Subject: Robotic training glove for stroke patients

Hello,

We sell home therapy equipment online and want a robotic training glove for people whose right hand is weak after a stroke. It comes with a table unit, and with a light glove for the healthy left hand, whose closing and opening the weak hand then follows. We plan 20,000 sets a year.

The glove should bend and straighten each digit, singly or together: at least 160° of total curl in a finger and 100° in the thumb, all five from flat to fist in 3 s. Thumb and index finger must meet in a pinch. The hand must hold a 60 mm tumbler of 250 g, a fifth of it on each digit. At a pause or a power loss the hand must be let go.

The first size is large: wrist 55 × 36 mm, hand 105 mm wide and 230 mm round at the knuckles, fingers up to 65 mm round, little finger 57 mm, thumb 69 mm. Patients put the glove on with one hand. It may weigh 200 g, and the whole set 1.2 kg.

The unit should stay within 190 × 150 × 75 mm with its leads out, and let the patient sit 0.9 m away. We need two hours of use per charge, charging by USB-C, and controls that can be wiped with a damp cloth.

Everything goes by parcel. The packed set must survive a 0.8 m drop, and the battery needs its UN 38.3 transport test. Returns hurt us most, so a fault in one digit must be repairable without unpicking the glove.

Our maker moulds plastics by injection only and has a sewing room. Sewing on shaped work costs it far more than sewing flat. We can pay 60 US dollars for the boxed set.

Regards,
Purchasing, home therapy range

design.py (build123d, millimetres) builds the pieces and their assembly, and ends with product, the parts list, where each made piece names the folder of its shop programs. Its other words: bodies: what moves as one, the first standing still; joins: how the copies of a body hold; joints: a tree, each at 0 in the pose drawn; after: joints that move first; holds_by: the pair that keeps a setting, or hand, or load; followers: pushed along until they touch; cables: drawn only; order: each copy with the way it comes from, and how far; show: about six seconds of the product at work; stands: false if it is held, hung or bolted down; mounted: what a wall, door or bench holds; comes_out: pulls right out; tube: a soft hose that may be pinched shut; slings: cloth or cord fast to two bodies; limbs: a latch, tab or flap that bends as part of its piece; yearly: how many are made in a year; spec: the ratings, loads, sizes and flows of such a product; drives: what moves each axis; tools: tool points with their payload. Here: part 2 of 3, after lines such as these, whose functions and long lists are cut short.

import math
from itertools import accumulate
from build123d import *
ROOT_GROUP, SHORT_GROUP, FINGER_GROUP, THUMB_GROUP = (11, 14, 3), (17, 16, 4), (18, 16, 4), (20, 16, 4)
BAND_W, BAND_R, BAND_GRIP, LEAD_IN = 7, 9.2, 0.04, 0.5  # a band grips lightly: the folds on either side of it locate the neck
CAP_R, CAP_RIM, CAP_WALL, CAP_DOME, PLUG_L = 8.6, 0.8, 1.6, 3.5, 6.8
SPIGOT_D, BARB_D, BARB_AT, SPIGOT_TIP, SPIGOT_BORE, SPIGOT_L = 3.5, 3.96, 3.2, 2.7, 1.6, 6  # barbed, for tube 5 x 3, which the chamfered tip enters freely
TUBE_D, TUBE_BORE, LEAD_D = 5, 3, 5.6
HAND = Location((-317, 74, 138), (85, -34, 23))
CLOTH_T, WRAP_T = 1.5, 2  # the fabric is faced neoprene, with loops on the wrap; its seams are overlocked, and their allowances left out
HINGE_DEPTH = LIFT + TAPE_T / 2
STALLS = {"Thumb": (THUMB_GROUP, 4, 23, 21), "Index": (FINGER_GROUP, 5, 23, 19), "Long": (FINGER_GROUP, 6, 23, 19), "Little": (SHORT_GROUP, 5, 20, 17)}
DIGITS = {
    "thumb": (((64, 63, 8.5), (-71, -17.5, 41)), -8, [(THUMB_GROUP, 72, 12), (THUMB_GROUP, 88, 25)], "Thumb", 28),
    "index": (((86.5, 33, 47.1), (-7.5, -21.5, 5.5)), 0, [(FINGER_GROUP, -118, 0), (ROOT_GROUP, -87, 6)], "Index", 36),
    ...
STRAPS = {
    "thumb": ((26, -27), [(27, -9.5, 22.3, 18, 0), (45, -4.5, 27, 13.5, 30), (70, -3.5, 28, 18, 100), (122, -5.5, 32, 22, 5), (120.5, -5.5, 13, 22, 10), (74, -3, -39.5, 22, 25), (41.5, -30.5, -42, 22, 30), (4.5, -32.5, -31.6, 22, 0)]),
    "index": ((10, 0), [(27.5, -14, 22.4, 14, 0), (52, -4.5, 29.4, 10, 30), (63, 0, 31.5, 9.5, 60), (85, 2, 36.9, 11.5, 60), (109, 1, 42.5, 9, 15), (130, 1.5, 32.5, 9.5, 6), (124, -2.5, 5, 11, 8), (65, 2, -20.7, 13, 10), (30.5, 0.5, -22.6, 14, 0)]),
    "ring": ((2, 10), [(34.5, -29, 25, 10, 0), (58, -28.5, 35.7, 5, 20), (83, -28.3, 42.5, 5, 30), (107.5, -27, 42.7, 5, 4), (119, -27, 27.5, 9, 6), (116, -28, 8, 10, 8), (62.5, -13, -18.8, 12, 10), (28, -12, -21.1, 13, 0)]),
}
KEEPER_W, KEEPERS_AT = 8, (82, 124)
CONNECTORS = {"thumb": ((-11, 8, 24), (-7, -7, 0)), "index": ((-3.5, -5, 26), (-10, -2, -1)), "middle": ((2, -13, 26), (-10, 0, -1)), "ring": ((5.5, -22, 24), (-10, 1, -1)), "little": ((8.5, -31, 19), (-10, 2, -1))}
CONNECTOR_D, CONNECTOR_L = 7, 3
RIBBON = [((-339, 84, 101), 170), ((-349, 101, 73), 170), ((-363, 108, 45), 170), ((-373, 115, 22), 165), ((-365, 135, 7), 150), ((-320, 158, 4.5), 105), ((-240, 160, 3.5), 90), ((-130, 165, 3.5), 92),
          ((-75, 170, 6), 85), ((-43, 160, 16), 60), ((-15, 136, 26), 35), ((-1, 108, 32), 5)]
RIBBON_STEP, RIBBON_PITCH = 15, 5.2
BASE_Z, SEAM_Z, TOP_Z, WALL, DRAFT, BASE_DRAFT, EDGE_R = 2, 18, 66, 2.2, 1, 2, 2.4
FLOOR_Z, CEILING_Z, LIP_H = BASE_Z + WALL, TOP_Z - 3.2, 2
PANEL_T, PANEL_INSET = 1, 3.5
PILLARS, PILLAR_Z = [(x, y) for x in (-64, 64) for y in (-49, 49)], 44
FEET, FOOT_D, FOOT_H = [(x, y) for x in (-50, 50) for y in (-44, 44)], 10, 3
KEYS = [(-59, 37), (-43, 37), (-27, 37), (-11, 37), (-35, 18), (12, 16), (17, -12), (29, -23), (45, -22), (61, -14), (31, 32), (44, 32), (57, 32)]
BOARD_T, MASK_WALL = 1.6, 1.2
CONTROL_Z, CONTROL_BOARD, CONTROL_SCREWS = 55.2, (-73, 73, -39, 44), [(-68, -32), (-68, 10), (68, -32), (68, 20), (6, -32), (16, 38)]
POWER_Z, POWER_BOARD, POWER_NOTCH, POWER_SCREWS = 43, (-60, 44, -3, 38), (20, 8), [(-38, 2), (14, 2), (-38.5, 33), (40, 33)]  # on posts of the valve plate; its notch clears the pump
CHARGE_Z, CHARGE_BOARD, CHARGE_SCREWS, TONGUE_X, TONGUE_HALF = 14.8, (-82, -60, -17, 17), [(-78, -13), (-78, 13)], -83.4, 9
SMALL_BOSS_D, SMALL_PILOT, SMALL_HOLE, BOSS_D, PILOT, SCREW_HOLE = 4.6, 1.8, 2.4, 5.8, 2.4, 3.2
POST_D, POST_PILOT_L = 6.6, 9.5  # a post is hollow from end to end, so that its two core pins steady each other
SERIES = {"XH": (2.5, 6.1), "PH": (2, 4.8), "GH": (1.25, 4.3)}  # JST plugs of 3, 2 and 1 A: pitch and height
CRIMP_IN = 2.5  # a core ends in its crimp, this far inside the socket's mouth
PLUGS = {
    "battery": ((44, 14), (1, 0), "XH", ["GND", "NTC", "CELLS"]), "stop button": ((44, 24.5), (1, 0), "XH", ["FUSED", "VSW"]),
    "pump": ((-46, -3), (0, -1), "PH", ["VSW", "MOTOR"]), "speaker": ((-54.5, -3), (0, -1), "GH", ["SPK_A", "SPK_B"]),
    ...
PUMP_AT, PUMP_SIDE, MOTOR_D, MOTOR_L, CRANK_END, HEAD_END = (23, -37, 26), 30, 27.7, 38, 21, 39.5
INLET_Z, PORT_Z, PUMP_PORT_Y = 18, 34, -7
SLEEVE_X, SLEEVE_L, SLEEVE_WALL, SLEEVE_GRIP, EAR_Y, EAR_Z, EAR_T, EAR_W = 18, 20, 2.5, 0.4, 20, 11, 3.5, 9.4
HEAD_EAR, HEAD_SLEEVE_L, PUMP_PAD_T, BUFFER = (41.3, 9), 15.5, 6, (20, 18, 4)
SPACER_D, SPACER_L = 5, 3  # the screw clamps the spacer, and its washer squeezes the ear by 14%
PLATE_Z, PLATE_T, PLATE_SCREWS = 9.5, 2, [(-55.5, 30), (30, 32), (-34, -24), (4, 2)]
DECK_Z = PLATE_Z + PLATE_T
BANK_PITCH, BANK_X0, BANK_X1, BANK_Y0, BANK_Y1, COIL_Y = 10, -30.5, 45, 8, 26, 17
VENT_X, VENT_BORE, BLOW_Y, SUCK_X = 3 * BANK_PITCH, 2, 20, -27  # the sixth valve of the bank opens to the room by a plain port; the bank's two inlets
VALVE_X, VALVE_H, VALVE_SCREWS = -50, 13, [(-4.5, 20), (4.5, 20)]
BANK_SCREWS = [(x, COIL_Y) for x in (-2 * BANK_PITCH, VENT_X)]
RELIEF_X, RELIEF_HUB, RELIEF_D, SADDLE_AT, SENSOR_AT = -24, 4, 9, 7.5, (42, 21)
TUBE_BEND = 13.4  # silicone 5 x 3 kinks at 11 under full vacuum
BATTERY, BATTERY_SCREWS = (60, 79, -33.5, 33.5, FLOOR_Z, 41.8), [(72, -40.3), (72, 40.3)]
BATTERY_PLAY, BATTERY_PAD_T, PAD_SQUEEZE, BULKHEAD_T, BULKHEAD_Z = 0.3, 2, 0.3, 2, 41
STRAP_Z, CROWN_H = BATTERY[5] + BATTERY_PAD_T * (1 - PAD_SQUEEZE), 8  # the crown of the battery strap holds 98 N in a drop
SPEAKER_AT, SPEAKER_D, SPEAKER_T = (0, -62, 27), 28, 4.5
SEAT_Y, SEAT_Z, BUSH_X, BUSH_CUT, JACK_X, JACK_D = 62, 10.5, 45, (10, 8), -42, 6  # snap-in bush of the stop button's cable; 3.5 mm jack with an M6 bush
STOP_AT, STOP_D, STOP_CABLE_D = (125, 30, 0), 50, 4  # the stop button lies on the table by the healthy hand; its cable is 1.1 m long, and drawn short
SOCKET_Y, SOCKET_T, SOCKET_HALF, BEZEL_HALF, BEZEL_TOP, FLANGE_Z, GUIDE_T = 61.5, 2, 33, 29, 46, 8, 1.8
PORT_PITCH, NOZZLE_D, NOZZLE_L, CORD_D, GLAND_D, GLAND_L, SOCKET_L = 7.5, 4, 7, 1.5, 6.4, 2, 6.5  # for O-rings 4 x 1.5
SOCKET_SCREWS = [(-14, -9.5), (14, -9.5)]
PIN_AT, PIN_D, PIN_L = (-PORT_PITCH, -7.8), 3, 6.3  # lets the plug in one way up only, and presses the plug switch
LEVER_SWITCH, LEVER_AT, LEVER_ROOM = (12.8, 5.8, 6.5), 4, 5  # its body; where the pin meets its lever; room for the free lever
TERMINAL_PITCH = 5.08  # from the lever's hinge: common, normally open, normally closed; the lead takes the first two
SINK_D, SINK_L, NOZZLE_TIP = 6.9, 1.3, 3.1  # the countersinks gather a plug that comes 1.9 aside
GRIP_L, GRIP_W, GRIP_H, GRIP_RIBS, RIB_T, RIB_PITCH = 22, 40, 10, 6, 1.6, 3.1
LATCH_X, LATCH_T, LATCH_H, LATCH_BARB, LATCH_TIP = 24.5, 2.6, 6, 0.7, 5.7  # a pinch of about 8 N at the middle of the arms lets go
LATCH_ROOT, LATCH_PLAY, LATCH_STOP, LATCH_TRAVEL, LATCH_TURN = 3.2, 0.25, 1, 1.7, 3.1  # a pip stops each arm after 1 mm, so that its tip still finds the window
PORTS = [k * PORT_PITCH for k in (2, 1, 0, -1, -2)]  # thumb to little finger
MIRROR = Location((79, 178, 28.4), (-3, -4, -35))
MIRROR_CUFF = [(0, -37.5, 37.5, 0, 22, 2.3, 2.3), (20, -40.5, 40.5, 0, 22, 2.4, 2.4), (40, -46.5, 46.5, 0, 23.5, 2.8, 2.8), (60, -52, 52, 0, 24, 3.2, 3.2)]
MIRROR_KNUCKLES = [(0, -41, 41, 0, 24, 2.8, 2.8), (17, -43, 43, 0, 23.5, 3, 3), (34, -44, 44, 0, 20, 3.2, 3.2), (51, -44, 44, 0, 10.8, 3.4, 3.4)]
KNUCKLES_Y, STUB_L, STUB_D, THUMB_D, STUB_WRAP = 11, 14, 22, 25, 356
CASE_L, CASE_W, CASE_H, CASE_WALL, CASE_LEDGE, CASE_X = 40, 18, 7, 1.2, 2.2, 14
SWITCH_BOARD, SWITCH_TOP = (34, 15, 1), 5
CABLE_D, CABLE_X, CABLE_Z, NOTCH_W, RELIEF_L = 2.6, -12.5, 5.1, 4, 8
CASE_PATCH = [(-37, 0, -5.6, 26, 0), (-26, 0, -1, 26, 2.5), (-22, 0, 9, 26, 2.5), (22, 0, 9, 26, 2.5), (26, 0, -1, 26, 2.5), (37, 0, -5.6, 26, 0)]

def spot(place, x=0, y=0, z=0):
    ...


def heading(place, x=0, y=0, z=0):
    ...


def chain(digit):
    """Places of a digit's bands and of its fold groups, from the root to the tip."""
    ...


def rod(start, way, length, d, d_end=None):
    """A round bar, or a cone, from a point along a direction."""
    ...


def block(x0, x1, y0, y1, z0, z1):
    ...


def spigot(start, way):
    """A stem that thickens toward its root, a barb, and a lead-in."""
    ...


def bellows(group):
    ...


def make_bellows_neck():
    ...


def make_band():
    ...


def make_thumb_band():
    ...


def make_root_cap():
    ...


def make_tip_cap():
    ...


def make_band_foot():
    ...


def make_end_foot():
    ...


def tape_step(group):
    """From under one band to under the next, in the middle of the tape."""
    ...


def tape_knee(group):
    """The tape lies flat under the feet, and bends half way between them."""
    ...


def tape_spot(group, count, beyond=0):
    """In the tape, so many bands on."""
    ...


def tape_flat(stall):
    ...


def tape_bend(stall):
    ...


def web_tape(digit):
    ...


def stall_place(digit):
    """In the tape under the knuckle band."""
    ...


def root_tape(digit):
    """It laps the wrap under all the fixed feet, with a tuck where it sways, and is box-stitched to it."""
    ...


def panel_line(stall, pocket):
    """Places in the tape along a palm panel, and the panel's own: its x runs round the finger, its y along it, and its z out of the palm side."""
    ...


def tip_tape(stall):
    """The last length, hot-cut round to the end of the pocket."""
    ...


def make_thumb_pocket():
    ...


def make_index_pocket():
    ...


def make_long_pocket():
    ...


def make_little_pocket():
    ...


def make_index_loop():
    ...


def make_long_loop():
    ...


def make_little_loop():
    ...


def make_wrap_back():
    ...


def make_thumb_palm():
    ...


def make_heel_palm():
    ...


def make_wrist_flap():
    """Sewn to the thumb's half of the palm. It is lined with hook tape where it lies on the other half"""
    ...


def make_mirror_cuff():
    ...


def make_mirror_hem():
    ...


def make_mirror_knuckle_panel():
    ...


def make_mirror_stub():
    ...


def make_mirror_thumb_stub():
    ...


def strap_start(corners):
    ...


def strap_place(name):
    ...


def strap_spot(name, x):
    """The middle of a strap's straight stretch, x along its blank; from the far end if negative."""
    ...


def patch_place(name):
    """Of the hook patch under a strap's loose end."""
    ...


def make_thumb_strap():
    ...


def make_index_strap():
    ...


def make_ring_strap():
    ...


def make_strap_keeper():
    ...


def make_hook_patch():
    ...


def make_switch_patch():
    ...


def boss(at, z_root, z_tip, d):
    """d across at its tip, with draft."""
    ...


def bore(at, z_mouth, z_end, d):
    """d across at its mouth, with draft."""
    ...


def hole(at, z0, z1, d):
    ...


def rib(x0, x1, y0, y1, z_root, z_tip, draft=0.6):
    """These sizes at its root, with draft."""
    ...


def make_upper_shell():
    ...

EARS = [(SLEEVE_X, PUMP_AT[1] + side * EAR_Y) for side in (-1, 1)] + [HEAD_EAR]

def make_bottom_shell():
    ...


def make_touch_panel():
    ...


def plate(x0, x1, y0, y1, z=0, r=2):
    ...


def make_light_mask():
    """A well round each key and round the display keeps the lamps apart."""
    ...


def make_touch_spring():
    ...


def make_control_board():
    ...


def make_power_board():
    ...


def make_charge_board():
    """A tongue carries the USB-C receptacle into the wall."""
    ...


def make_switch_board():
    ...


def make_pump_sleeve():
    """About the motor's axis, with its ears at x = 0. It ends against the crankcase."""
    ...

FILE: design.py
def make_head_sleeve():
    """A band round the crankcase and the head, about the motor's axis, with its ear at x = 0."""
    length, ear = HEAD_END + PUMP_SIDE / 2, HEAD_EAR[1] - PUMP_AT[1]
    with BuildPart() as part:
        with BuildSketch(Plane.YZ.offset(EAR_W / 2)):
            with Locations((HEAD_END - length / 2, 0)):
                RectangleRounded(length + 2 * SLEEVE_WALL, PUMP_SIDE + 2 * SLEEVE_WALL, SLEEVE_WALL)
                RectangleRounded(length - 2 * SLEEVE_GRIP, PUMP_SIDE - 2 * SLEEVE_GRIP, 0.5, mode=Mode.SUBTRACT)
        extrude(amount=-HEAD_SLEEVE_L)
        with BuildSketch(Plane.XY.offset(EAR_Z - PUMP_AT[2])):
            with Locations((0, ear)):
                Circle(EAR_W / 2)
                Rectangle(EAR_W, ear - HEAD_END - 1, align=(Align.CENTER, Align.MAX))
                Circle(SPACER_D / 2, mode=Mode.SUBTRACT)
        extrude(amount=EAR_T)
    return part.part


def make_pump_pad():
    with BuildPart() as part:
        extrude(plate(-8, 8, -20, 20), amount=PUMP_PAD_T)
    return part.part


def make_pump_buffer():
    with BuildPart() as part:
        with BuildSketch():
            RectangleRounded(*BUFFER[:2], 2)
        extrude(amount=BUFFER[2])
    return part.part


PEDESTAL_Z = PORT_Z - VALVE_H / 2
VACUUM_SCREWS = [(VALVE_X + x, PUMP_PORT_Y + y) for x, y in VALVE_SCREWS]
PRESSURE_SCREWS = [(VALVE_X + x, PUMP_PORT_Y - y) for x, y in VALVE_SCREWS]


def pedestal(inset=0):
    y = PRESSURE_SCREWS[0][1]
    return rib(VALVE_X - 9.5 + inset, VALVE_X + 9.5 - inset, y - 5 + inset, y + 5 - inset, PLATE_Z, PEDESTAL_Z - PLATE_T * bool(inset), 1)


def post_corings():
    return [bore(at, PLATE_Z, POWER_Z - POST_PILOT_L, POST_D - 2.2) for at in POWER_SCREWS]


def make_valve_plate():
    """It carries all the valves, the sensor and the power board, and is piped on the bench."""
    left, right, back = VALVE_X - 9.5, SENSOR_AT[0] + 7, POWER_BOARD[3]
    with BuildPart() as part:
        with BuildSketch(Plane.XY.offset(PLATE_Z)) as outline:
            Polygon((left, -35), (-29, -35), (-29, -19), (-15, -19), (-15, -3), (19, -3), (19, BANK_Y0), (VENT_X + 5.5, BANK_Y0), (VENT_X + 5.5, 14.5), (right, 14.5), (right, back), (left, back), align=None)
            fillet(outline.vertices(), 2)
        extrude(amount=PLATE_T)
        add(pedestal())
        add(pedestal(1.8), mode=Mode.SUBTRACT)
        # saddles of the two relief valves
        for y, z in ((PUMP_PORT_Y - SADDLE_AT, INLET_Z), (PUMP_PORT_Y + SADDLE_AT, PORT_Z)):
            half = RELIEF_D / 2 + 0.03
            add(rib(RELIEF_X - half - 2, RELIEF_X + half + 2, y - 1, y + 1, DECK_Z, z + 2.5))
            add([rod((RELIEF_X, y - 2, z), (0, 1, 0), 4, 2 * half), Solid.make_loft([Wire.make_rect(2 * half + more, 4, Plane((RELIEF_X, y, z + up))) for up, more in ((0, 0), (2.5, 0.8))])], mode=Mode.SUBTRACT)
        # posts of the power board
        add([boss(at, DECK_Z, POWER_Z, POST_D) for at in POWER_SCREWS])
        add(post_corings() + [bore(at, POWER_Z, POWER_Z - POST_PILOT_L, SMALL_PILOT) for at in POWER_SCREWS], mode=Mode.SUBTRACT)
        add([hole(at, PLATE_Z, DECK_Z, SMALL_HOLE) for at in PLATE_SCREWS], mode=Mode.SUBTRACT)
        add([hole(at, PLATE_Z, DECK_Z, 2.2) for at in BANK_SCREWS + VACUUM_SCREWS] + [hole(at, PLATE_Z, PEDESTAL_Z, 2.2) for at in PRESSURE_SCREWS], mode=Mode.SUBTRACT)
    return part.part


def battery_arch(grow=0, half=5, crown=0):
    x, end = BATTERY_SCREWS[0][0], BATTERY[3] + 0.9
    return rib(x - half, x + half, -end - grow, end + grow, PLATE_Z, STRAP_Z + crown, 1)


def make_battery_plate():
    x, y = BATTERY_SCREWS[1]
    with BuildPart() as part:
        add(battery_arch(PLATE_T, crown=CROWN_H))
        extrude(plate(x - 5, x + 5, -y - 3.3, y + 3.3, PLATE_Z), amount=PLATE_T)
        # the crown is hollowed from above, to walls of 2
        add([battery_arch(0, 8), rib(x - 2.3, x + 2.3, -BATTERY[3], BATTERY[3], STRAP_Z + CROWN_H, STRAP_Z + PLATE_T)], mode=Mode.SUBTRACT)
        add([hole(at, PLATE_Z, DECK_Z, SMALL_HOLE) for at in BATTERY_SCREWS], mode=Mode.SUBTRACT)
    return part.part


def make_battery_pad():
    with BuildPart() as part:
        extrude(plate(-4, 4, -18, 18), amount=BATTERY_PAD_T)
    return part.part


# ---------------------------------------------------------------- socket and plug; z points out of the unit from the face on which the plug bears, y down
SOCKET = Pos(0, SOCKET_Y, PORT_Z) * Rot(-90, 0, 0)


def down(spots):
    return [(x, -z) for x, z in spots]


def switch_bed(play=0):
    """Sides of the plug switch, seen along the plug."""
    (x, y), (length, width, _) = PIN_AT, LEVER_SWITCH
    return x + LEVER_AT - length / 2 - play, x + LEVER_AT + length / 2 + play, y - width / 2 - play, y + width / 2 + play


def make_socket_front():
    top, seam, face = PORT_Z - BEZEL_TOP, PORT_Z - SEAM_Z, -SOCKET_T
    x0, x1, y0, y1 = switch_bed(0.02)
    with BuildPart() as part:
        extrude(plate(-SOCKET_HALF, SOCKET_HALF, top - 2.5, PORT_Z - FLANGE_Z), amount=face)
        extrude(plate(-BEZEL_HALF, BEZEL_HALF, top, seam, r=0.5), amount=2.8)
        extrude(plate(-BEZEL_HALF + 2, BEZEL_HALF - 2, top + 2, seam - 2), amount=2.8, mode=Mode.SUBTRACT)
        add([hole((x, 0), face, 0, NOZZLE_D + 0.4) for x in PORTS] + [hole(at, face, 0, SMALL_HOLE) for at in down(SOCKET_SCREWS)] + [hole(PIN_AT, face, 0, PIN_D + 0.6)], mode=Mode.SUBTRACT)
        add([rod((x, 0, 0), (0, 0, -1), SINK_L, SINK_D, NOZZLE_D + 0.4) for x in PORTS] + [rod((*PIN_AT, 0), (0, 0, -1), SINK_L, PIN_D + 1.3, PIN_D + 0.6)], mode=Mode.SUBTRACT)
        # windows of the latches, chamfered inward and at both sides
        for s in (-1, 1):
            wide = LATCH_T + LATCH_TRAVEL + 0.1
            mouths = [(wide + more, LATCH_H + 0.6 + 2 * more, z) for more, z in ((0, face), (0, -1), (0.9, 0))]
            add(Solid.make_loft([Wire.make_rect(w, h, Plane((s * (LATCH_X + 0.1 - w / 2), 0, z))) for w, h, z in mouths], ruled=True), mode=Mode.SUBTRACT)
        # cradle of the plug switch: three walls and a ledge
        end = face - LEVER_ROOM - 4
        add([rib(x0 - 1.5, x1 + 1.5, y0 - 1.5, y0, face, end), *(rib(x, x + 1.5, y0 - 1.5, y1 - 0.5, face, end) for x in (x0 - 1.5, x1))])
        add(rib(x0 - 1, x1 + 1, y0 - 1, y0 + 0.9, face, face - LEVER_ROOM))
    return part.part


def make_socket_back():
    face, end = -SOCKET_T, -SOCKET_T - SOCKET_L
    with BuildPart() as part:
        extrude(plate(-19.5, 19.5, -4.5, 12.5, face), amount=-3)
        add([boss((x, 0), face, end, NOZZLE_D + 2.2) for x in PORTS] + [spigot((x, 0, end), (0, 0, -1)) for x in PORTS])
        add([boss(at, face, face - 5.5, SMALL_BOSS_D) for at in down(SOCKET_SCREWS)])
        for x in PORTS:
            add([rod((x, 0, face), (0, 0, -1), 0.4, GLAND_D + 0.6, GLAND_D - 0.1), bore((x, 0), face, face - GLAND_L, GLAND_D), bore((x, 0), face, end + 1.2, NOZZLE_D + 0.3), bore((x, 0), face, end - SPIGOT_L, SPIGOT_BORE + 0.3)], mode=Mode.SUBTRACT)
        add([bore(at, face, face - 5.5, SMALL_PILOT) for at in down(SOCKET_SCREWS)], mode=Mode.SUBTRACT)
    return part.part


def plug_pins(past=0):
    """The air ways: from the nozzles, and from the spigots."""
    meet = GRIP_L - 8
    front = [rod((x, 0, -NOZZLE_L - past), (0, 0, 1), meet + NOZZLE_L + past, 2.1 + past / 50, 1.68) for x in PORTS]
    back = [rod((x, 0, meet), (0, 0, 1), GRIP_L + SPIGOT_L + past - meet, SPIGOT_BORE - 0.1, SPIGOT_BORE + 0.16 + past / 50) for x in PORTS]
    return front, back


def make_plug():
    inner, barb, catch, root = LATCH_X - LATCH_T, LATCH_X + LATCH_BARB + 0.1, -SOCKET_T - LATCH_PLAY, GRIP_L - LATCH_ROOT
    with BuildPart() as part:
        with BuildSketch(Plane.XZ):
            with Locations([(0, k * RIB_PITCH) for k in range(GRIP_RIBS)]):
                Rectangle(GRIP_W, RIB_T, align=(Align.CENTER, Align.MIN))
            with Locations((0, root)):
                Rectangle(GRIP_W, LATCH_ROOT, align=(Align.CENTER, Align.MIN))
        extrude(amount=GRIP_H / 2, both=True, taper=1)
        add(block(-GRIP_W / 2 + 1, GRIP_W / 2 - 1, -0.8, 0.8, 0.5, GRIP_L - 0.5))
        for x in PORTS:
            add([hole((x, 0), 0.5, GRIP_L - 0.5, NOZZLE_D + 0.6), spigot((x, 0, GRIP_L - 0.1), (0, 0, 1))])
            add([rod((x, 0, 0.9 - NOZZLE_L), (0, 0, 1), NOZZLE_L, NOZZLE_D - 0.06, NOZZLE_D + 0.07), rod((x, 0, -NOZZLE_L), (0, 0, 1), 0.9, NOZZLE_TIP, NOZZLE_D - 0.06)])
        # the pin, on a lug with a gusset
        with BuildSketch(Plane.XZ):
            with Locations((PIN_AT[0], 0)):
                Rectangle(PIN_D + 1.4, RIB_T, align=(Align.CENTER, Align.MIN))
                Rectangle(RIB_T, 2 * RIB_PITCH + RIB_T, align=(Align.CENTER, Align.MIN))
        extrude(amount=PIN_D / 2 + 0.3 - PIN_AT[1], taper=1)
        add(rod((*PIN_AT, 0.5), (0, 0, -1), PIN_L + 0.5, PIN_D, PIN_D - 0.3))
        # two latch arms, pinched to let go, with a shoulder to pull on, and the pips that stop them
        with BuildSketch(Plane.XZ):
            Polygon((inner + 0.8, -LATCH_TIP), (LATCH_X - 0.5, -LATCH_TIP), (barb, catch - 0.5), (barb, catch), (LATCH_X, catch), (LATCH_X, root - 0.3), (barb, root + 0.5), (barb, GRIP_L - 0.6), (barb - 0.5, GRIP_L - 0.1),
                    (GRIP_W / 2 - 1.5, GRIP_L - 0.1), (GRIP_W / 2 - 1.5, root + 0.1), (inner - 0.6, root + 0.1), (inner, root - 0.5), (inner, catch - 1), align=None)
            with Locations((inner - LATCH_STOP, RIB_T / 2)):
                Rectangle(2, RIB_T - 0.2, align=(Align.MAX, Align.CENTER))
            mirror(about=Plane.YZ)
        extrude(amount=LATCH_H / 2, both=True)
        add([pin for pins in plug_pins() for pin in pins], mode=Mode.SUBTRACT)
    return part.part


# ---------------------------------------------------------------- switch of the mirror glove
def case_outline(inset=0, z=0):
    return plate(-CASE_L / 2 + inset, CASE_L / 2 - inset, -CASE_W / 2 + inset, CASE_W / 2 - inset, z, 3.2 - inset)


def case_notch():
    return rib(CABLE_X - NOTCH_W / 2, CABLE_X + NOTCH_W / 2, -CASE_W / 2 - 2, -CASE_W / 2 + 2, CASE_H, CASE_LEDGE + 1)


def make_switch_case():
    with BuildPart() as part:
        extrude(case_outline(0, CASE_H), amount=-CASE_H, taper=1)
        extrude(case_outline(CASE_WALL, CASE_H), amount=CASE_WALL - CASE_H, taper=1, mode=Mode.SUBTRACT)
        add([rib(x - 0.5, x + 0.5, -5, 5, CASE_WALL, CASE_LEDGE) for x in (-8, 0, 14)])
        add(case_notch(), mode=Mode.SUBTRACT)
    return part.part


def make_switch_pad():
    """A soft lid, whose pin presses the switch when the hand closes."""
    with BuildPart() as part:
        extrude(case_outline(0, CASE_H), amount=CASE_WALL)
        add(boss((0, 0), CASE_H, SWITCH_TOP, 2.5))
        add([rib(x - 0.5, x + 0.5, -5, 5, CASE_H, CASE_H - 1.5) for x in (CASE_WALL + 0.5 - CASE_L / 2, CASE_L / 2 - CASE_WALL - 0.5)])
    return part.part


# ---------------------------------------------------------------- bought units
def fitting(bodies, ports, ways=()):
    """Bodies with a spigot at each port (root, direction), bored inward to the given depth. The barbs of bought parts are drawn as cones"""
    with BuildPart() as part:
        add([*bodies, *(rod(root, way, SPIGOT_L, BARB_D - 0.06, SPIGOT_D + 0.2) for root, way, _ in ports)])
        add([*ways, *(rod(Vector(root) - Vector(way) * depth, way, depth + SPIGOT_L, 2) for root, way, depth in ports)], mode=Mode.SUBTRACT)
    return part.part


def make_pump_motor():
    with BuildPart() as part:
        add(rod((0, 0, 0), (-1, 0, 0), MOTOR_L, MOTOR_D))
        chamfer(part.edges().group_by(Axis.X)[0], 1)
        add([rod((-MOTOR_L, 0, 0), (-1, 0, 0), 2.5, 9), *(block(-MOTOR_L - 3.5, -MOTOR_L, y - 0.25, y + 0.25, -1.2, 1.2) for y in (-10, 10))])
    return part.part


def make_pump_crankcase():
    with BuildPart() as part:
        add(block(0, PUMP_SIDE, -PUMP_SIDE / 2, CRANK_END, -PUMP_SIDE / 2, PUMP_SIDE / 2))
        fillet(part.edges().filter_by(Axis.Y), 3)
    return part.part


def make_pump_head():
    y = PUMP_PORT_Y - PUMP_AT[1]
    with BuildPart() as head:
        add(block(0, PUMP_SIDE, CRANK_END, HEAD_END, -PUMP_SIDE / 2, PUMP_SIDE / 2))
        fillet(head.edges().filter_by(Axis.Y), 3)
    screws = [rod((PUMP_SIDE / 2 + x, HEAD_END, z), (0, 1, 0), 0.5, 4.5) for x in (-11, 11) for z in (-11, 11)]
    return fitting([head.part, *screws], [((0, y, z - PUMP_AT[2]), (-1, 0, 0), 8) for z in (INLET_Z, PORT_Z)])


BANK_PORTS = [x / PORT_PITCH * BANK_PITCH for x in PORTS]


def make_valve_manifold():
    """One gallery, with an inlet for pressure and one for vacuum, five outlets, the vent and a port for the sensor."""
    gallery = rod((BANK_X0 + 2, BLOW_Y, PORT_Z), (1, 0, 0), BANK_X1 - BANK_X0 - 3, 5)
    vent = rod((VENT_X, BLOW_Y, PORT_Z), (0, 1, 0), BANK_Y1 - BLOW_Y, VENT_BORE)
    ports = [((x, BANK_Y1, PORT_Z), (0, 1, 0), BANK_Y1 - BLOW_Y) for x in (SUCK_X, *BANK_PORTS)] + [((BANK_X0, BLOW_Y, PORT_Z), (-1, 0, 0), 3), ((*SENSOR_AT, PORT_Z - 4), (0, 0, -1), 4)]
    return fitting([block(BANK_X0, BANK_X1, BANK_Y0, BANK_Y1, PORT_Z - 4, PORT_Z + 4)], ports, [gallery, vent])


def make_valve_coil():
    high = PORT_Z - 4 - DECK_Z
    with BuildPart() as part:
        add(block(-4.6, 4.6, -7, 7, 0, high))
        add(block(-5, 5, -6, 6, 4.5, high - 1.5), mode=Mode.SUBTRACT)
        add(hole((0, 0), 4.5, high - 1.5, 8.8))
        add(hole((0, 0), 0, 4, 2), mode=Mode.SUBTRACT)
    return part.part


def make_reversing_valve():
    """Common port at the side, normally shut at the nose, normally open at the tail."""
    frame = block(-7.5, 7.5, 5, 25, -VALVE_H / 2, VALVE_H / 2).cut(block(-6.5, 6.5, 6, 17.5, -VALVE_H, VALVE_H))
    taps = [hole(at, -VALVE_H, VALVE_H, 2) for at in VALVE_SCREWS]
    return fitting([frame, rod((0, -5, 0), (0, 1, 0), 24, 11.5)], [((5.5, 0, 0), (1, 0, 0), 6), ((0, -5, 0), (0, -1, 0), 3), ((0, 25, 0), (0, 1, 0), 25)], taps)


def make_relief_valve():
    """It stands in its line, with its spring and outlet to one side."""
    bodies = [rod((-RELIEF_HUB, 0, 0), (1, 0, 0), 2 * RELIEF_HUB, 5.4), rod((0, 0, 0), (0, -1, 0), 4, 5), rod((0, -3.5, 0), (0, -1, 0), 7, RELIEF_D), rod((0, -10.5, 0), (0, -1, 0), 2, 7)]
    return fitting(bodies, [((s * RELIEF_HUB, 0, 0), (s, 0, 0), RELIEF_HUB + 0.5) for s in (-1, 1)], [rod((0, -12.5, 0), (0, 1, 0), 6, 2)])


SENSOR_H = 5.5


def make_pressure_sensor():
    return fitting([block(-6, 6, -6, 6, 0, 1.5), block(-4.3, 4.3, -4.3, 4.3, 1.5, SENSOR_H)], [((0, 0, SENSOR_H), (0, 0, 1), 1)])


def make_tube_connector():
    return fitting([rod((-CONNECTOR_L / 2, 0, 0), (1, 0, 0), CONNECTOR_L, CONNECTOR_D)], [((s * CONNECTOR_L / 2, 0, 0), (s, 0, 0), CONNECTOR_L) for s in (-1, 1)])


def make_battery():
    with BuildPart() as part:
        add(block(*BATTERY))
        fillet(part.edges().filter_by(Axis.Y), 6)
    return part.part


def make_speaker():
    with BuildPart() as part:
        add([rod((0, 0, 0), (0, 1, 0), 2.2, SPEAKER_D), rod((0, 2.2, 0), (0, 1, 0), SPEAKER_T - 2.2, SPEAKER_D - 4, 16)])
        add(rod((0, 0, 0), (0, 1, 0), 1.5, SPEAKER_D - 3, 10), mode=Mode.SUBTRACT)
    return part.part


def make_button_bush():
    """Moulded on the cable of the stop button, and snapped into the wall."""
    w, h = (size / 2 - 0.1 for size in BUSH_CUT)
    with BuildPart() as part:
        add([block(-w - 0.8, w + 0.8, 0, 1.5, -h - 0.9, h + 0.9), block(-w, w, -6, 0, -h, h), rod((0, 1.5, 0), (0, 1, 0), 4, 7, 6)])
        add([block(x - 0.4, x + 0.4, -4, -2.15, -2, 2) for x in (-w - 0.2, w + 0.2)])
    return part.part


def make_stop_button():
    """A wide button on a flat housing."""
    with BuildPart() as part:
        add([rod((0, 0, 0), (0, 0, 1), 16, STOP_D), rod((0, 0, 16), (0, 0, 1), 5, 28)])
    return part.part


def make_mirror_jack():
    with BuildPart() as part:
        add([block(-4, 4, -13, -2.1, -4, 4), rod((0, -2.1, 0), (0, 1, 0), 4.3, JACK_D)])
        add(rod((0, 2.2, 0), (0, -1, 0), 14.5, 3.6), mode=Mode.SUBTRACT)
    return part.part


def make_jack_nut():
    with BuildPart() as part:
        add(rod((0, 0, 0), (0, 1, 0), 2, 8))
        add([rod((0, 0, 0), (0, 1, 0), 2, JACK_D), block(-5, 5, 1.3, 2, -0.5, 0.5)], mode=Mode.SUBTRACT)
    return part.part


def make_mirror_plug():
    with BuildPart() as part:
        add([rod((0, 2.2, 0), (0, -1, 0), 14, 3.5), rod((0, 2.2, 0), (0, 1, 0), 15, 7), rod((0, 17.2, 0), (0, 1, 0), 8, 5.5, 4)])
    return part.part


def make_cable_relief():
    """Two flanges on a neck that lies in the notch of the switch case."""
    outer, inner = -CASE_W / 2 - 0.05, CASE_WALL + 0.15 - CASE_W / 2
    with BuildPart() as part:
        add([block(-half, half, y0, y1, -1.9, 1.85) for half, y0, y1 in ((3, outer - 1, outer), (NOTCH_W / 2 - 0.1, outer, inner), (3, inner, inner + 1))])
        add(rod((0, outer - 1, 0), (0, -1, 0), RELIEF_L - 1, 3.6, 3.3))
        add(rod((0, 0, 0), (0, -1, 0), 2 * CASE_W, CABLE_D), mode=Mode.SUBTRACT)
    return part.part


def make_plug_switch():
    (x0, x1, y0, y1), y, top = switch_bed(), PIN_AT[1], -SOCKET_T - LEVER_ROOM
    middle, base = (x0 + x1) / 2, top - LEVER_SWITCH[2]
    with BuildPart() as part:
        add([block(x0, x1, y0, y1, base, top), *(block(middle + x - 0.45, middle + x + 0.45, y - 0.25, y + 0.25, base - 3.5, base) for x in (-TERMINAL_PITCH, 0, TERMINAL_PITCH))])
        add([rod((middle + x, y0, base + 1.5), (0, 1, 0), y1 - y0, 2) for x in (-3.25, 3.25)], mode=Mode.SUBTRACT)
    return part.part


LEVER_PIVOT = (switch_bed()[1] - 1.2, PIN_AT[1], -PIN_L - 0.3)


def make_switch_lever():
    """As the pin holds it down, about 3 mm from its rest and 1 mm past its click."""
    x, y, z = LEVER_PIVOT
    with BuildPart() as part:
        add([block(switch_bed()[0] + 0.3, x, y - 1.5, y + 1.5, z, -PIN_L), rod((x, y - 1.5, z), (0, 1, 0), 3, 2 * (z + SOCKET_T + LEVER_ROOM))])
    return part.part


def screw(d, length, head_d, head_h, point):
    """A pan head screw with a cross recess."""
    with BuildPart() as part:
        with BuildSketch(Plane.XZ):
            Polygon((0, -length), (d * (0.1 if point > 1 else 0.38), -length), (d / 2, point - length), (d / 2, 0), (head_d / 2, 0), (head_d / 2, head_h / 2), (head_d * 0.31, head_h), (0, head_h), align=None)
        revolve(axis=Axis.Z)
        with BuildSketch(Plane.XY.offset(head_h)):
            for turn in (0, 90):
                Rectangle(head_d * 0.5, d * 0.22, rotation=turn)
        extrude(amount=-head_h * 0.6, mode=Mode.SUBTRACT)
    return part.part


def ring(d_out, d_in, z0, z1):
    with BuildPart() as part:
        add(hole((0, 0), z0, z1, d_out))
        add(hole((0, 0), z0, z1, d_in), mode=Mode.SUBTRACT)
    return part.part


def make_o_ring():
    with BuildPart() as part:
        Torus((NOZZLE_D + CORD_D) / 2, CORD_D / 2)
    return part.part


def make_foot():
    with BuildPart() as part:
        add(rod((0, 0, 0), (0, 0, -1), FOOT_H, FOOT_D, 8.4))
    return part.part


# ---------------------------------------------------------------- air tubes
def tube(path, d=TUBE_D):
    """Two swept walls, closed by a ring at each end."""
    start = Plane(path @ 0, z_dir=path % 0)
    walls = [Shell.sweep(Wire.make_circle(size / 2, start), path) for size in (d, TUBE_BORE)]
    rims = [[Wire([wall.edges().sort_by_distance(path @ end).filter_by(lambda edge: edge.is_closed)[0]]) for wall in walls] for end in (0, 1)]
    with BuildPart() as part:
        add(Solid(Shell([*walls[0].faces(), *walls[1].faces(), *(Face(outer, [inner]) for outer, inner in rims)])))
    return part.part


def hose(start, out, end, back, between=(), d=TUBE_D):
    """From the root of one spigot, which points along out, to the root of another, which points along back."""
    start, out, end, back = Vector(start), Vector(out), Vector(end), Vector(back)
    a, b = start + out * SPIGOT_L, end + back * SPIGOT_L
    curve = Edge.make_spline([a, *between, b], [out, -back], scale=False)
    count = math.ceil(curve.length / 100)
    return tube(Wire([Edge.make_line(start + out * 0.2, a), *(curve.trim(k / count, (k + 1) / count) for k in range(count)), Edge.make_line(b, end + back * 0.2)]), d)


def bent_tube(*corners):
    with BuildLine() as line:
        FilletPolyline(*corners, radius=TUBE_BEND) if len(corners) > 2 else Line(*corners)
    return tube(line.wire())


def straight_tube(length):
    return bent_tube((0.2, 0, 0), (length - 0.2, 0, 0))


def connector_place(digit):
    at, way = CONNECTORS[digit]
    return HAND * Plane(at, x_dir=way, z_dir=Vector(way).cross(Vector(0, 1, 0))).location


def lead_tube(digit):
    root, joint = chain(digit)[0][0], connector_place(digit)
    return hose(spot(root, -BAND_W / 2 - CAP_DOME), heading(root, -1), spot(joint, -CONNECTOR_L / 2), heading(joint, -1), d=LEAD_D)


def ribbon_tube(digit):
    """The five tubes lie side by side, and part only toward the wrist and the plug."""
    k, joint = list(DIGITS).index(digit), connector_place(digit)
    spine = Edge.make_spline([at for at, _ in RIBBON])
    count, points = round(spine.length / RIBBON_STEP), []
    for i in range(count + 1):
        at, way = spine @ (i / count), spine % (i / count)
        weights = [(math.dist(at, p) + 15) ** -4 for p, _ in RIBBON]
        wide = heading(Rot(0, 0, sum(w * bearing for w, (_, bearing) in zip(weights, RIBBON)) / sum(weights)), 1)
        across = way.cross(wide).cross(way).normalized()
        points.append(at + across * (2 - k) * {0: 5.8, count: 6.6, count - 1: 5.7}.get(i, RIBBON_PITCH))
    return hose(spot(joint, CONNECTOR_L / 2), heading(joint, 1), spot(SOCKET, PORTS[k], 0, GRIP_L), (0, 1, 0), points)


def port_tube(k):
    return hose((BANK_PORTS[k], BANK_Y1, 0), (0, 1, 0), (PORTS[k], SOCKET_Y - SOCKET_T - SOCKET_L, 0), (0, -1, 0))

# ---------------------------------------------------------------- the glove's copies
def glove_layout():
    """Places by piece, and for each digit the names of its copies from the root to the tip."""
    places, names = {}, {}

    def put(piece, place):
        places.setdefault(piece, []).append(place)
        return f"{piece}-{len(places[piece])}"

    for digit, (_, _, fixed, stall, _) in DIGITS.items():
        (bands, groups), (group, count, _, _), home, about = chain(digit), STALLS[stall], stall_place(digit), Rot(0, 0, 180)
        size, thumb = {THUMB_GROUP: "Thumb", FINGER_GROUP: "Finger", SHORT_GROUP: "Little"}[group], digit == "thumb"
        plain = range(1 if thumb else 2, count)
        bends = [(f"{digit.title()} root tape", home), (f"{digit.title()} web tape", home * tape_step(group))][: plain[0]] + [(f"{size} tape bend", home * tape_spot(group, k)) for k in plain]
        flats = {k: "Little tape flat" if size == "Little" else "Tape flat" for k in plain[1:]} | {count: f"{stall} tip tape"}
        names[digit] = {
            "bands": [put("Thumb band" if thumb else "Band", place) for place in bands],
            "feet": [put("End foot", bands[0] * about), *(put("Band foot", place) for place in bands[1:-1]), put("End foot", bands[-1])],
            "caps": [put("Root cap", bands[0] * about), put("Tip cap", bands[-1])],
            "necks": [put("Bellows neck", place) for place in bands],
            "groups": [put(f"{size} bellows" if k or thumb else "Root bellows", place) for k, place in enumerate(groups)],
            "bends": [put(*length) for length in bends],
            "flats": {k: put(piece, home * tape_spot(group, k)) for k, piece in flats.items()},
            "panels": [put(f"{stall} {panel}", home * panel_line(stall, panel == "pocket")[1]) for panel in ("loop", "pocket")[thumb:]],
            "places": bands,
        }
    return places, names


GLOVE, DIGIT = glove_layout()
KNUCKLES = MIRROR * Pos(MIRROR_CUFF[-1][0], KNUCKLES_Y, 0)
CASE = KNUCKLES * Rot(180, 0, 0) * Pos(CASE_X, 0, MIRROR_KNUCKLES[0][4]) * Rot(0, 0, 90)
OVER = Rot(180, 0, 0)


def copies(places, piece):
    return [place * piece for place in places]


def on(spots, z, turn=Location()):
    return [Pos(x, y, z) * turn for x, y in spots]


if __name__ == "__main__":
    small_screw, long_screw = screw(2.2, 6.5, 4.2, 1.83, 1.76), screw(2.9, 9.5, 5.5, 2.41, 2.32)
    stubs = [KNUCKLES * Pos(MIRROR_KNUCKLES[-1][0] + STUB_L / 2, (k - 1.5) * STUB_D, (STUB_D - CLOTH_T) / 2) * Rot(0, 0, 90) for k in range(4)]
    thumb_stub = MIRROR * Pos(MIRROR_CUFF[-1][0] + STUB_L / 2, MIRROR_KNUCKLES[0][1] + KNUCKLES_Y - THUMB_D, 0) * Rot(90, 0, 0) * Rot(0, 0, 90)
    line_z, valve_port, loop_y = (INLET_Z, PORT_Z), VALVE_X + 5.5, BANK_Y1 + SPIGOT_L + TUBE_BEND
    assembly = Compound(children=[
        make_bottom_shell(),  # Bottom shell-1
        make_upper_shell(),  # Upper shell-1
        Pos(0, 0, TOP_Z - PANEL_T - 0.05) * make_touch_panel(),  # Touch panel-1
        Pos(0, 0, CONTROL_Z + BOARD_T) * make_light_mask(),  # Light mask-1
        *copies(on(KEYS, CONTROL_Z + BOARD_T), make_touch_spring()),  # Touch spring
        Pos(0, 0, CONTROL_Z) * make_control_board(),  # Control board-1
        Pos(0, 0, POWER_Z) * make_power_board(),  # Power board-1
        Pos(0, 0, CHARGE_Z) * make_charge_board(),  # Charge board-1
        *copies(on(CONTROL_SCREWS, CONTROL_Z, OVER) + on(POWER_SCREWS, POWER_Z + BOARD_T) + on(CHARGE_SCREWS, CHARGE_Z + BOARD_T), small_screw),  # Board screw
        *copies(on(PILLARS, PILLAR_Z - WALL, OVER), long_screw),  # Case screw
        *copies(on(FEET, FOOT_H), make_foot()),  # Foot
        Pos(PUMP_AT) * make_pump_motor(),  # Pump motor-1
        Pos(PUMP_AT) * make_pump_crankcase(),  # Pump crankcase-1
        Pos(PUMP_AT) * make_pump_head(),  # Pump head-1
        Pos(SLEEVE_X, *PUMP_AT[1:]) * make_pump_sleeve(),  # Pump sleeve-1
        Pos(HEAD_EAR[0], *PUMP_AT[1:]) * make_head_sleeve(),  # Head sleeve-1
        Pos(PUMP_AT[0] + PUMP_SIDE / 2, PUMP_AT[1] + 10, FLOOR_Z) * make_pump_pad(),  # Pump pad-1
        Pos(PUMP_AT) * Pos(PUMP_SIDE, CRANK_END - 1 - BUFFER[1] / 2, 0) * Rot(0, 90, 0) * make_pump_buffer(),  # Pump buffer-1
        *copies(on(EARS, EAR_Z), ring(4, 3, -4, 0)),  # Insert
        *copies(on(EARS, EAR_Z), ring(SPACER_D, SCREW_HOLE, 0, SPACER_L)),  # Ear spacer
        *copies(on(EARS, EAR_Z + SPACER_L), ring(7, SCREW_HOLE, 0, 0.5)),  # Washer
        *copies(on(EARS, EAR_Z + SPACER_L + 0.5), screw(3, 10, 5.6, 2.4, 0.36)),  # Pump screw
        make_valve_plate(),  # Valve plate-1
        make_valve_manifold(),  # Valve manifold-1
        *copies(on([(x, COIL_Y) for x in (*BANK_PORTS, VENT_X)], DECK_Z), make_valve_coil()),  # Valve coil
        *copies([Pos(VALVE_X, PUMP_PORT_Y, INLET_Z), Pos(VALVE_X, PUMP_PORT_Y, PORT_Z) * OVER], make_reversing_valve()),  # Reversing valve
        *copies(on(BANK_SCREWS + VACUUM_SCREWS, PLATE_Z, OVER) + on(PRESSURE_SCREWS, PEDESTAL_Z - PLATE_T, OVER), screw(2, 5, 4, 1.6, 0.24)),  # Valve screw
        Pos(*SENSOR_AT, DECK_Z) * make_pressure_sensor(),  # Pressure sensor-1
        *copies(on(PLATE_SCREWS + BATTERY_SCREWS, DECK_Z), small_screw),  # Plate screw
        Pos(RELIEF_X, PUMP_PORT_Y, INLET_Z) * make_relief_valve(),  # Vacuum relief valve-1
        Pos(RELIEF_X, PUMP_PORT_Y, PORT_Z) * OVER * make_relief_valve(),  # Pressure relief valve-1
        *copies([Pos(RELIEF_X + RELIEF_HUB, PUMP_PORT_Y, z) for z in line_z], straight_tube(PUMP_AT[0] - RELIEF_X - RELIEF_HUB)),  # Pump tube
        *copies([Pos(valve_port, PUMP_PORT_Y, z) for z in line_z], straight_tube(RELIEF_X - RELIEF_HUB - valve_port)),  # Valve tube
        bent_tube((VALVE_X, PUMP_PORT_Y + 5.2, PORT_Z), (VALVE_X, BLOW_Y, PORT_Z), (BANK_X0 - 0.2, BLOW_Y, PORT_Z)),  # Pressure tube-1
        bent_tube((VALVE_X, PUMP_PORT_Y + 25.2, INLET_Z), (VALVE_X, loop_y, INLET_Z), (SUCK_X, loop_y, PORT_Z), (SUCK_X, BANK_Y1 + 0.2, PORT_Z)),  # Vacuum tube-1
        Pos(*SENSOR_AT, PORT_Z - 4) * Rot(0, 90, 0) * straight_tube(PORT_Z - 4 - DECK_Z - SENSOR_H),  # Sensor tube-1
        *copies([Pos(0, 0, PORT_Z) * Rot(0, turn, 0) for turn in (0, 180)], port_tube(0)),  # Outer port tube
        *copies([Pos(0, 0, PORT_Z) * Rot(0, turn, 0) for turn in (0, 180)], port_tube(1)),  # Inner port tube
        Pos(0, 0, PORT_Z) * port_tube(2),  # Middle port tube-1
        make_battery(),  # Battery-1
        Pos(BATTERY_SCREWS[0][0] - 1, 0, BATTERY[5]) * make_battery_pad(),  # Battery pad-1
        make_battery_plate(),  # Battery plate-1
        Pos(SPEAKER_AT) * make_speaker(),  # Speaker-1
        Pos(BUSH_X, SEAT_Y, SEAT_Z) * make_button_bush(),  # Button bush-1
        Pos(STOP_AT) * make_stop_button(),  # Stop button-1
        Pos(JACK_X, SEAT_Y, SEAT_Z) * make_mirror_jack(),  # Mirror jack-1
        Pos(JACK_X, SEAT_Y, SEAT_Z) * make_jack_nut(),  # Jack nut-1
        Pos(JACK_X, SEAT_Y, SEAT_Z) * make_mirror_plug(),  # Mirror plug-1
        SOCKET * make_socket_front(),  # Socket front-1
        SOCKET * make_socket_back(),  # Socket back-1
        *copies([SOCKET * Pos(x, 0, -SOCKET_T - GLAND_L / 2) for x in PORTS], make_o_ring()),  # O-ring
        *copies([SOCKET * Pos(x, y, 0) for x, y in down(SOCKET_SCREWS)], small_screw),  # Socket screw
        SOCKET * make_plug_switch(),  # Plug switch-1
        SOCKET * make_switch_lever(),  # Switch lever-1
        SOCKET * make_plug(),  # Plug-1
        ribbon_tube("thumb"),  # Thumb hose-1
        ribbon_tube("index"),  # Index hose-1
        ribbon_tube("middle"),  # Middle hose-1
        ribbon_tube("ring"),  # Ring hose-1
        ribbon_tube("little"),  # Little hose-1
        *copies(map(connector_place, DIGITS), make_tube_connector()),  # Tube connector
        lead_tube("thumb"),  # Thumb lead tube-1
        lead_tube("index"),  # Index lead tube-1
        lead_tube("middle"),  # Middle lead tube-1
        lead_tube("ring"),  # Ring lead tube-1
        lead_tube("little"),  # Little lead tube-1
        HAND * make_wrap_back(),  # Wrap back-1
        HAND * OVER * make_thumb_palm(),  # Thumb palm-1
        HAND * OVER * make_heel_palm(),  # Heel palm-1
        HAND * OVER * make_wrist_flap(),  # Wrist flap-1
        strap_place("thumb") * make_thumb_strap(),  # Thumb strap-1
        strap_place("index") * make_index_strap(),  # Index strap-1
        strap_place("ring") * make_ring_strap(),  # Ring strap-1
        *copies([strap_place("thumb") * strap_spot("thumb", x) * Pos(0, 0, CLOTH_T) * Rot(0, 0, 90) for x in KEEPERS_AT], make_strap_keeper()),  # Strap keeper
        *copies(map(patch_place, STRAPS), make_hook_patch()),  # Hook patch
        *copies(GLOVE["Root cap"], make_root_cap()),  # Root cap
        *copies(GLOVE["Bellows neck"], make_bellows_neck()),  # Bellows neck
        *copies(GLOVE["Root bellows"], bellows(ROOT_GROUP)),  # Root bellows
        *copies(GLOVE["Little bellows"], bellows(SHORT_GROUP)),  # Little bellows
        *copies(GLOVE["Finger bellows"], bellows(FINGER_GROUP)),  # Finger bellows
        *copies(GLOVE["Thumb bellows"], bellows(THUMB_GROUP)),  # Thumb bellows
        *copies(GLOVE["Tip cap"], make_tip_cap()),  # Tip cap
        *copies(GLOVE["Band"], make_band()),  # Band
        *copies(GLOVE["Thumb band"], make_thumb_band()),  # Thumb band
        *copies(GLOVE["Band foot"], make_band_foot()),  # Band foot
        *copies(GLOVE["End foot"], make_end_foot()),  # End foot
        *copies(GLOVE["Thumb root tape"], root_tape("thumb")),  # Thumb root tape
        *copies(GLOVE["Index root tape"], root_tape("index")),  # Index root tape
        *copies(GLOVE["Middle root tape"], root_tape("middle")),  # Middle root tape
        *copies(GLOVE["Ring root tape"], root_tape("ring")),  # Ring root tape
        *copies(GLOVE["Little root tape"], root_tape("little")),  # Little root tape
        *copies(GLOVE["Index web tape"], web_tape("index")),  # Index web tape
        *copies(GLOVE["Middle web tape"], web_tape("middle")),  # Middle web tape
        *copies(GLOVE["Ring web tape"], web_tape("ring")),  # Ring web tape
        *copies(GLOVE["Little web tape"], web_tape("little")),  # Little web tape
        *copies(GLOVE["Thumb tape bend"], tape_bend("Thumb")),  # Thumb tape bend
        *copies(GLOVE["Finger tape bend"], tape_bend("Long")),  # Finger tape bend
        *copies(GLOVE["Little tape bend"], tape_bend("Little")),  # Little tape bend
        *copies(GLOVE["Tape flat"], tape_flat("Long")),  # Tape flat
        *copies(GLOVE["Little tape flat"], tape_flat("Little")),  # Little tape flat
        *copies(GLOVE["Thumb tip tape"], tip_tape("Thumb")),  # Thumb tip tape
        *copies(GLOVE["Index tip tape"], tip_tape("Index")),  # Index tip tape
        *copies(GLOVE["Long tip tape"], tip_tape("Long")),  # Long tip tape
        *copies(GLOVE["Little tip tape"], tip_tape("Little")),  # Little tip tape
        *copies(GLOVE["Index loop"], make_index_loop()),  # Index loop
        *copies(GLOVE["Long loop"], make_long_loop()),  # Long loop
        *copies(GLOVE["Little loop"], make_little_loop()),  # Little loop
        *copies(GLOVE["Thumb pocket"], make_thumb_pocket()),  # Thumb pocket
        *copies(GLOVE["Index pocket"], make_index_pocket()),  # Index pocket
        *copies(GLOVE["Long pocket"], make_long_pocket()),  # Long pocket
        *copies(GLOVE["Little pocket"], make_little_pocket()),  # Little pocket
        *copies([MIRROR, MIRROR * OVER], make_mirror_cuff()),  # Mirror cuff
        *copies([MIRROR, MIRROR * OVER], make_mirror_hem()),  # Mirror hem
        *copies([KNUCKLES, KNUCKLES * OVER], make_mirror_knuckle_panel()),  # Mirror knuckle panel
        *copies(stubs, make_mirror_stub()),  # Mirror stub
        thumb_stub * make_mirror_thumb_stub(),  # Mirror thumb stub-1
        CASE * strap_start(CASE_PATCH) * make_switch_patch(),  # Switch patch-1
        CASE * make_switch_case(),  # Switch case-1
        CASE * Pos(0, 0, CASE_LEDGE) * make_switch_board(),  # Switch board-1
        CASE * Pos(CABLE_X, 0, CABLE_Z) * make_cable_relief(),  # Cable relief-1
        CASE * make_switch_pad(),  # Switch pad-1
    ])


# ---------------------------------------------------------------- the product
BLACK, BLUE, BLACK_CLOTH, BLUE_CLOTH = "#141416 plastic", "#1428b4 plastic", "#17171a fabric", "#2f55e0 fabric"
AREA, PRESSURE, RELIEF, STROKE = 130, 0.1, 0.13, 3  # mm2 of a bellows' 150 that its folds leave for work at half stroke; working and relief pressure in N/mm2; seconds from open to fist with all five digits


def made(material, finish, *names, **more):
    return {name: {"folder": name.lower().replace(" ", "_"), "material": material, "finish": finish, **more} for name in names}


def bought(what, material, finish, *names, **more):
    return {name: {"bought": what, "material": material, "finish": finish, **more} for name in names}


def each(piece, count, first=1):
    return [f"{piece}-{k}" for k in range(first, first + count)]


def tapped(at, z0, z1):
    return {"male": False, "d": 2, "pitch": 0.4, "from": [*at, z0], "to": [*at, z1]}


def put(names, way=(0, 0, 1), travel=70):
    return {"put": [names] if isinstance(names, str) else names, "from": list(way), "travel": travel}


def lay(names):
    """Straps are led between the fingers. Tubes are bent by hand and pushed on at both ends"""
    return {"put": [names] if isinstance(names, str) else names, "in_place": "threaded"}


def wire(d, colour, *points):
    """A core through points; the first and the last come with their direction."""
    (start, out), (end, into) = points[0], points[-1]
    spots = [Vector(p) for p in (start, *points[1:-1], end)]
    ways = [Vector(out), *((b - a).normalized() + (c - b).normalized() for a, b, c in zip(spots, spots[1:], spots[2:])), Vector(into)]
    return {"d": d, "finish": f"{colour} plastic", "through": [["frame", list(p), list(w.normalized())] for p, w in zip(spots, ways)]}


def lead(name, d, start, out, spread, *between, cores=slice(None)):
    """Cores of a plug of the power board, as a flat ribbon from terminals that lie spread apart in the plug's order."""
    at, (u, v), series, nets = PLUGS[name]
    (pitch, high), across, pins = SERIES[series], Vector(-v, u, 0), range(len(nets))[cores]
    spots = [Vector(p) for p in (start, *between, (at[0] - u * CRIMP_IN, at[1] - v * CRIMP_IN, POWER_Z + BOARD_T + high / 2))]
    widths, wires = [Vector(spread).normalized()], []
    for k, (a, b, c) in enumerate(zip(spots, spots[1:], spots[2:])):
        way = (b - a).normalized() + (c - b).normalized()
        widths.append(way.cross(widths[-1] * (len(between) - k) + across).cross(way).normalized())
    for k, pin in enumerate(pins):
        side = k - (len(pins) - 1) / 2
        path = [p + width * side * (d + 0.3) for p, width in zip(spots[1:-1], widths[1:])]
        colour = {"GND": "black", "CELLS": "red", "FUSED": "red", "VSW": "red", "+5V": "red", "NTC": "white"}.get(nets[pin], "yellow")
        wires.append(wire(d, colour, (spots[0] + Vector(spread) * side, out), *path, (spots[-1] + across * (pin - (len(nets) - 1) / 2) * pitch, (-u, -v, 0))))
    return wires


def digit_words():
    """Bodies, joints, drives, slings, joins and steps of the five digits."""
    # A digit is one soft axis on one air line, without pins. Each of its fold groups stands as a hinge in the tape, which bends between the flanges of two feet
    # The tape keeps its length: 23 N, the thrust on a stiff straight finger at relief pressure, stretch it by under 0.5. The wearer's joints lie 10 lower, so the finger slides in its loop and pocket, 17 back as the hand opens
    # Every band is held down, so the longest free column is one group, which stays steady up to the relief pressure
    # The rated torque is that at half stroke. The folds add to it on a straight finger (0.21 to 0.23 N m) and leave 0.09 to 0.11 N m in a fist; vacuum opens with 0.14 to 0.08 N m. The wearer's finger ends the range
    words = {key: [] for key in ("bodies", "joints", "drives", "slings", "joins", "sewing", "actuators")}
    for digit, (_, _, fixed, stall, fist) in DIGITS.items():
        bands, feet, caps, necks, groups, bends, flats, panels, places = DIGIT[digit].values()
        (group, count, _, _), first, home = STALLS[stall], len(fixed), stall_place(digit)
        spans = ("MCP", "IP") if digit == "thumb" else ("MCP", "PIP", "DIP")
        hinges = [f"{digit} {spans[k // 2]}{'ab'[k % 2] if k < count // 2 * 2 else ''}" for k in range(count)]
        body = ["frame", *(f"{digit} link {k + 1}" for k in range(count))]
        panel_links = [(2, 3), (count - 2, count)][-len(panels) :]
        for k, hinge in enumerate(hinges):
            at, knee = first + k + 1, home * tape_spot(group, k) * tape_knee(group)
            carried = [panel for panel, (_, last) in zip(panels, panel_links) if last == k + 2] + [flat for link, flat in flats.items() if link == k + 1] + caps[1:] * (k + 1 == count)
            words["bodies"].append((body[k + 1], [bands[at], feet[at], necks[at], *groups[at : at + 1], *bends[k + 1 : k + 2], *carried]))
            words["joints"].append({"name": hinge, "type": "hinge", "on": body[k], "moves": body[k + 1], "at": list(knee.position), "axis": list(heading(knee, y=1)), "range": [-group[1], fist - group[1]], "flexes": groups[at - 1]})
            words["drives"].append({"joint": hinge, "by": [groups[at - 1], bands[at]], "rated": AREA * PRESSURE * HINGE_DEPTH / 1000, "peak": AREA * RELIEF * HINGE_DEPTH / 1000,
                                    "speed": fist / STROKE, **({"with": hinges[0]} if k else {})})
        words["slings"] += [*map(list, zip(bends, body, body[1:])), *([panel, body[a], body[b]] for panel, (a, b) in zip(panels, panel_links))]
        words["joins"] += [[caps[0], necks[0], "glue"], [caps[1], necks[-1], "glue"], [bends[0], "Wrap back-1", "sew"], *([foot, bends[0], "sew"] for foot in feet[:first])]
        words["joins"] += [join for neck, band, foot in zip(necks, bands, feet) for join in ([neck, band, "clamp"], [band, foot, "snap"])]
        words["joins"] += [[foot, length, "sew"] for k, length in enumerate(bends, first) for foot in feet[k : k + 2]] + [[feet[first + k], flat, "sew"] for k, flat in flats.items()]
        words["joins"] += [[panel, length, "sew"] for panel, (a, b) in zip(panels, panel_links) for k in range(a, b) for length in (bends[k], flats[k + 1])]
        # The feet are tacked to the flat tape and the panels overlocked to its edges; it is then stitched on the open back of the wrap. The bellows comes last, capped and tested for leaks
        up = [heading(place, z=1) for place in places]
        sewing = [{"put": [*bends, *flats.values()]}, *(put(foot, way, 10) for foot, way in zip(feet, up)), *(put(panel, -up[first + b - 1], 25) for panel, (_, b) in zip(panels, panel_links))]
        words["sewing"] += [{"group": f"{digit} stall", "steps": sewing}, put(f"@{digit} stall", up[first + 1], 40)]
        capping = [{"put": necks + groups}, put(caps[0], heading(places[0], -1), 12), put(caps[1], heading(places[-1], 1), 12)]
        words["actuators"] += [{"group": f"{digit} actuator", "steps": capping}, put(f"@{digit} actuator", (up[0] + up[-1]).normalized(), 50), *(put(band, way, 25) for band, way in zip(bands, up))]
    return words


WORDS = digit_words()
HOSES, LEADS = ([f"{digit.title()} {what}-1" for digit in DIGITS] for what in ("hose", "lead tube"))
PORT_TUBES = ["Outer port tube-1", "Inner port tube-1", "Middle port tube-1", "Inner port tube-2", "Outer port tube-2"]
# Each tube with the two spigots that it grips
AIR_WAYS = [
    ("Pump tube-1", "Pump head-1", "Vacuum relief valve-1"), ("Valve tube-1", "Vacuum relief valve-1", "Reversing valve-1"), ("Vacuum tube-1", "Reversing valve-1", "Valve manifold-1"),
    ("Pump tube-2", "Pump head-1", "Pressure relief valve-1"), ("Valve tube-2", "Pressure relief valve-1", "Reversing valve-2"), ("Pressure tube-1", "Reversing valve-2", "Valve manifold-1"),
    ("Sensor tube-1", "Valve manifold-1", "Pressure sensor-1"),
    *((name, "Valve manifold-1", "Socket back-1") for name in PORT_TUBES),
    *zip(HOSES, ["Plug-1"] * 5, each("Tube connector", 5)), *zip(LEADS, each("Tube connector", 5), each("Root cap", 5)),
]
PUMP = "diaphragm air pump 7.4 V 5 W, 8 L/min, with 385 motor and thermal cut-out"
BANK = "six-way solenoid air valve bank 7.4 V 6 x 0.8 W, normally open"
BELLOWS = "glove bellows 18.2 x 11 x 0.6, TPU 90 Shore A, blown in one piece for each digit"
WEBBING = "polyester webbing {} x 1, one length from root to tip of each digit"
UP, DOWN, BACK, FRONT = (0, 0, 1), (0, 0, -1), (0, 1, 0), (0, -1, 0)


def pose(share, *digits):
    """The hinges of these digits, or of all, from flat (0) to a fist (1)."""
    return {j["name"]: j["range"][0] + share * (j["range"][1] - j["range"][0]) for j in WORDS["joints"] if j["name"].split()[0] in (digits or DIGITS)}


product = {
    "name": "Pneumatic hand rehabilitation glove with pump unit",
    "yearly": 20000,
    "pieces": {
        **made("ABS", BLUE, "Upper shell"),
        **made("ABS", BLACK, "Bottom shell", "Light mask", "Valve plate", "Battery plate", "Socket front", "Socket back", "Plug", "Switch case"),
        **made("ABS", BLACK, "Root cap", "Tip cap", "Band", "Thumb band"),
        **made("PA6", BLACK, "Band foot", "End foot"),
        **made("TPU", BLACK, "Switch pad"),
        **made("PC", "#1c1c20 smoked plastic", "Touch panel"),
        **made("spring steel", "tin", "Touch spring"),
        **made("FR4", "green plastic", "Control board", "Power board", "Charge board", "Switch board"),
        **made("rubber EPDM", "black rubber", "Pump sleeve", "Head sleeve"),
        **made("foam", "dark grey foam", "Pump pad", "Pump buffer", "Battery pad"),
        **made("fabric", BLACK_CLOTH, "Wrap back", "Thumb palm", "Heel palm", "Wrist flap", "Hook patch", "Mirror cuff", "Mirror hem", "Mirror knuckle panel", "Mirror stub", "Mirror thumb stub", "Switch patch"),
        **made("fabric", BLUE_CLOTH, *(name for name in GLOVE if name.endswith(("loop", "pocket"))), "Thumb strap", "Index strap", "Ring strap", "Strap keeper"),
        **bought(BELLOWS, "TPU", BLACK, *(name for name in GLOVE if "bellows" in name.lower()), flexible=True),
        **{name: {"bought": WEBBING.format(20 if "Little" in name else 25), "material": "fabric", "finish": BLUE_CLOTH} for name in GLOVE if "tape" in name.lower()},
        **bought(PUMP, "steel", "zinc steel", "Pump motor", grams=78),
        **bought(PUMP, "PA6-GF30", BLACK, "Pump crankcase", grams=55),
        **bought(PUMP, "PP", "#d9a520 plastic", "Pump head", grams=27),
        **bought(BANK, "acetal (POM)", "white plastic", "Valve manifold", grams=14),
        **bought(BANK, "steel", "zinc steel", "Valve coil", grams=11, threads=[tapped((0, 0), 0, 4)]),
        **bought("three-way solenoid air valve 7.4 V 1 W", "steel", "zinc steel", "Reversing valve", grams=16, threads=[tapped(at, -VALVE_H / 2, VALVE_H / 2) for at in VALVE_SCREWS]),
        **bought("in-line air relief valve +130 kPa", "acetal (POM)", "red plastic", "Pressure relief valve", grams=2),
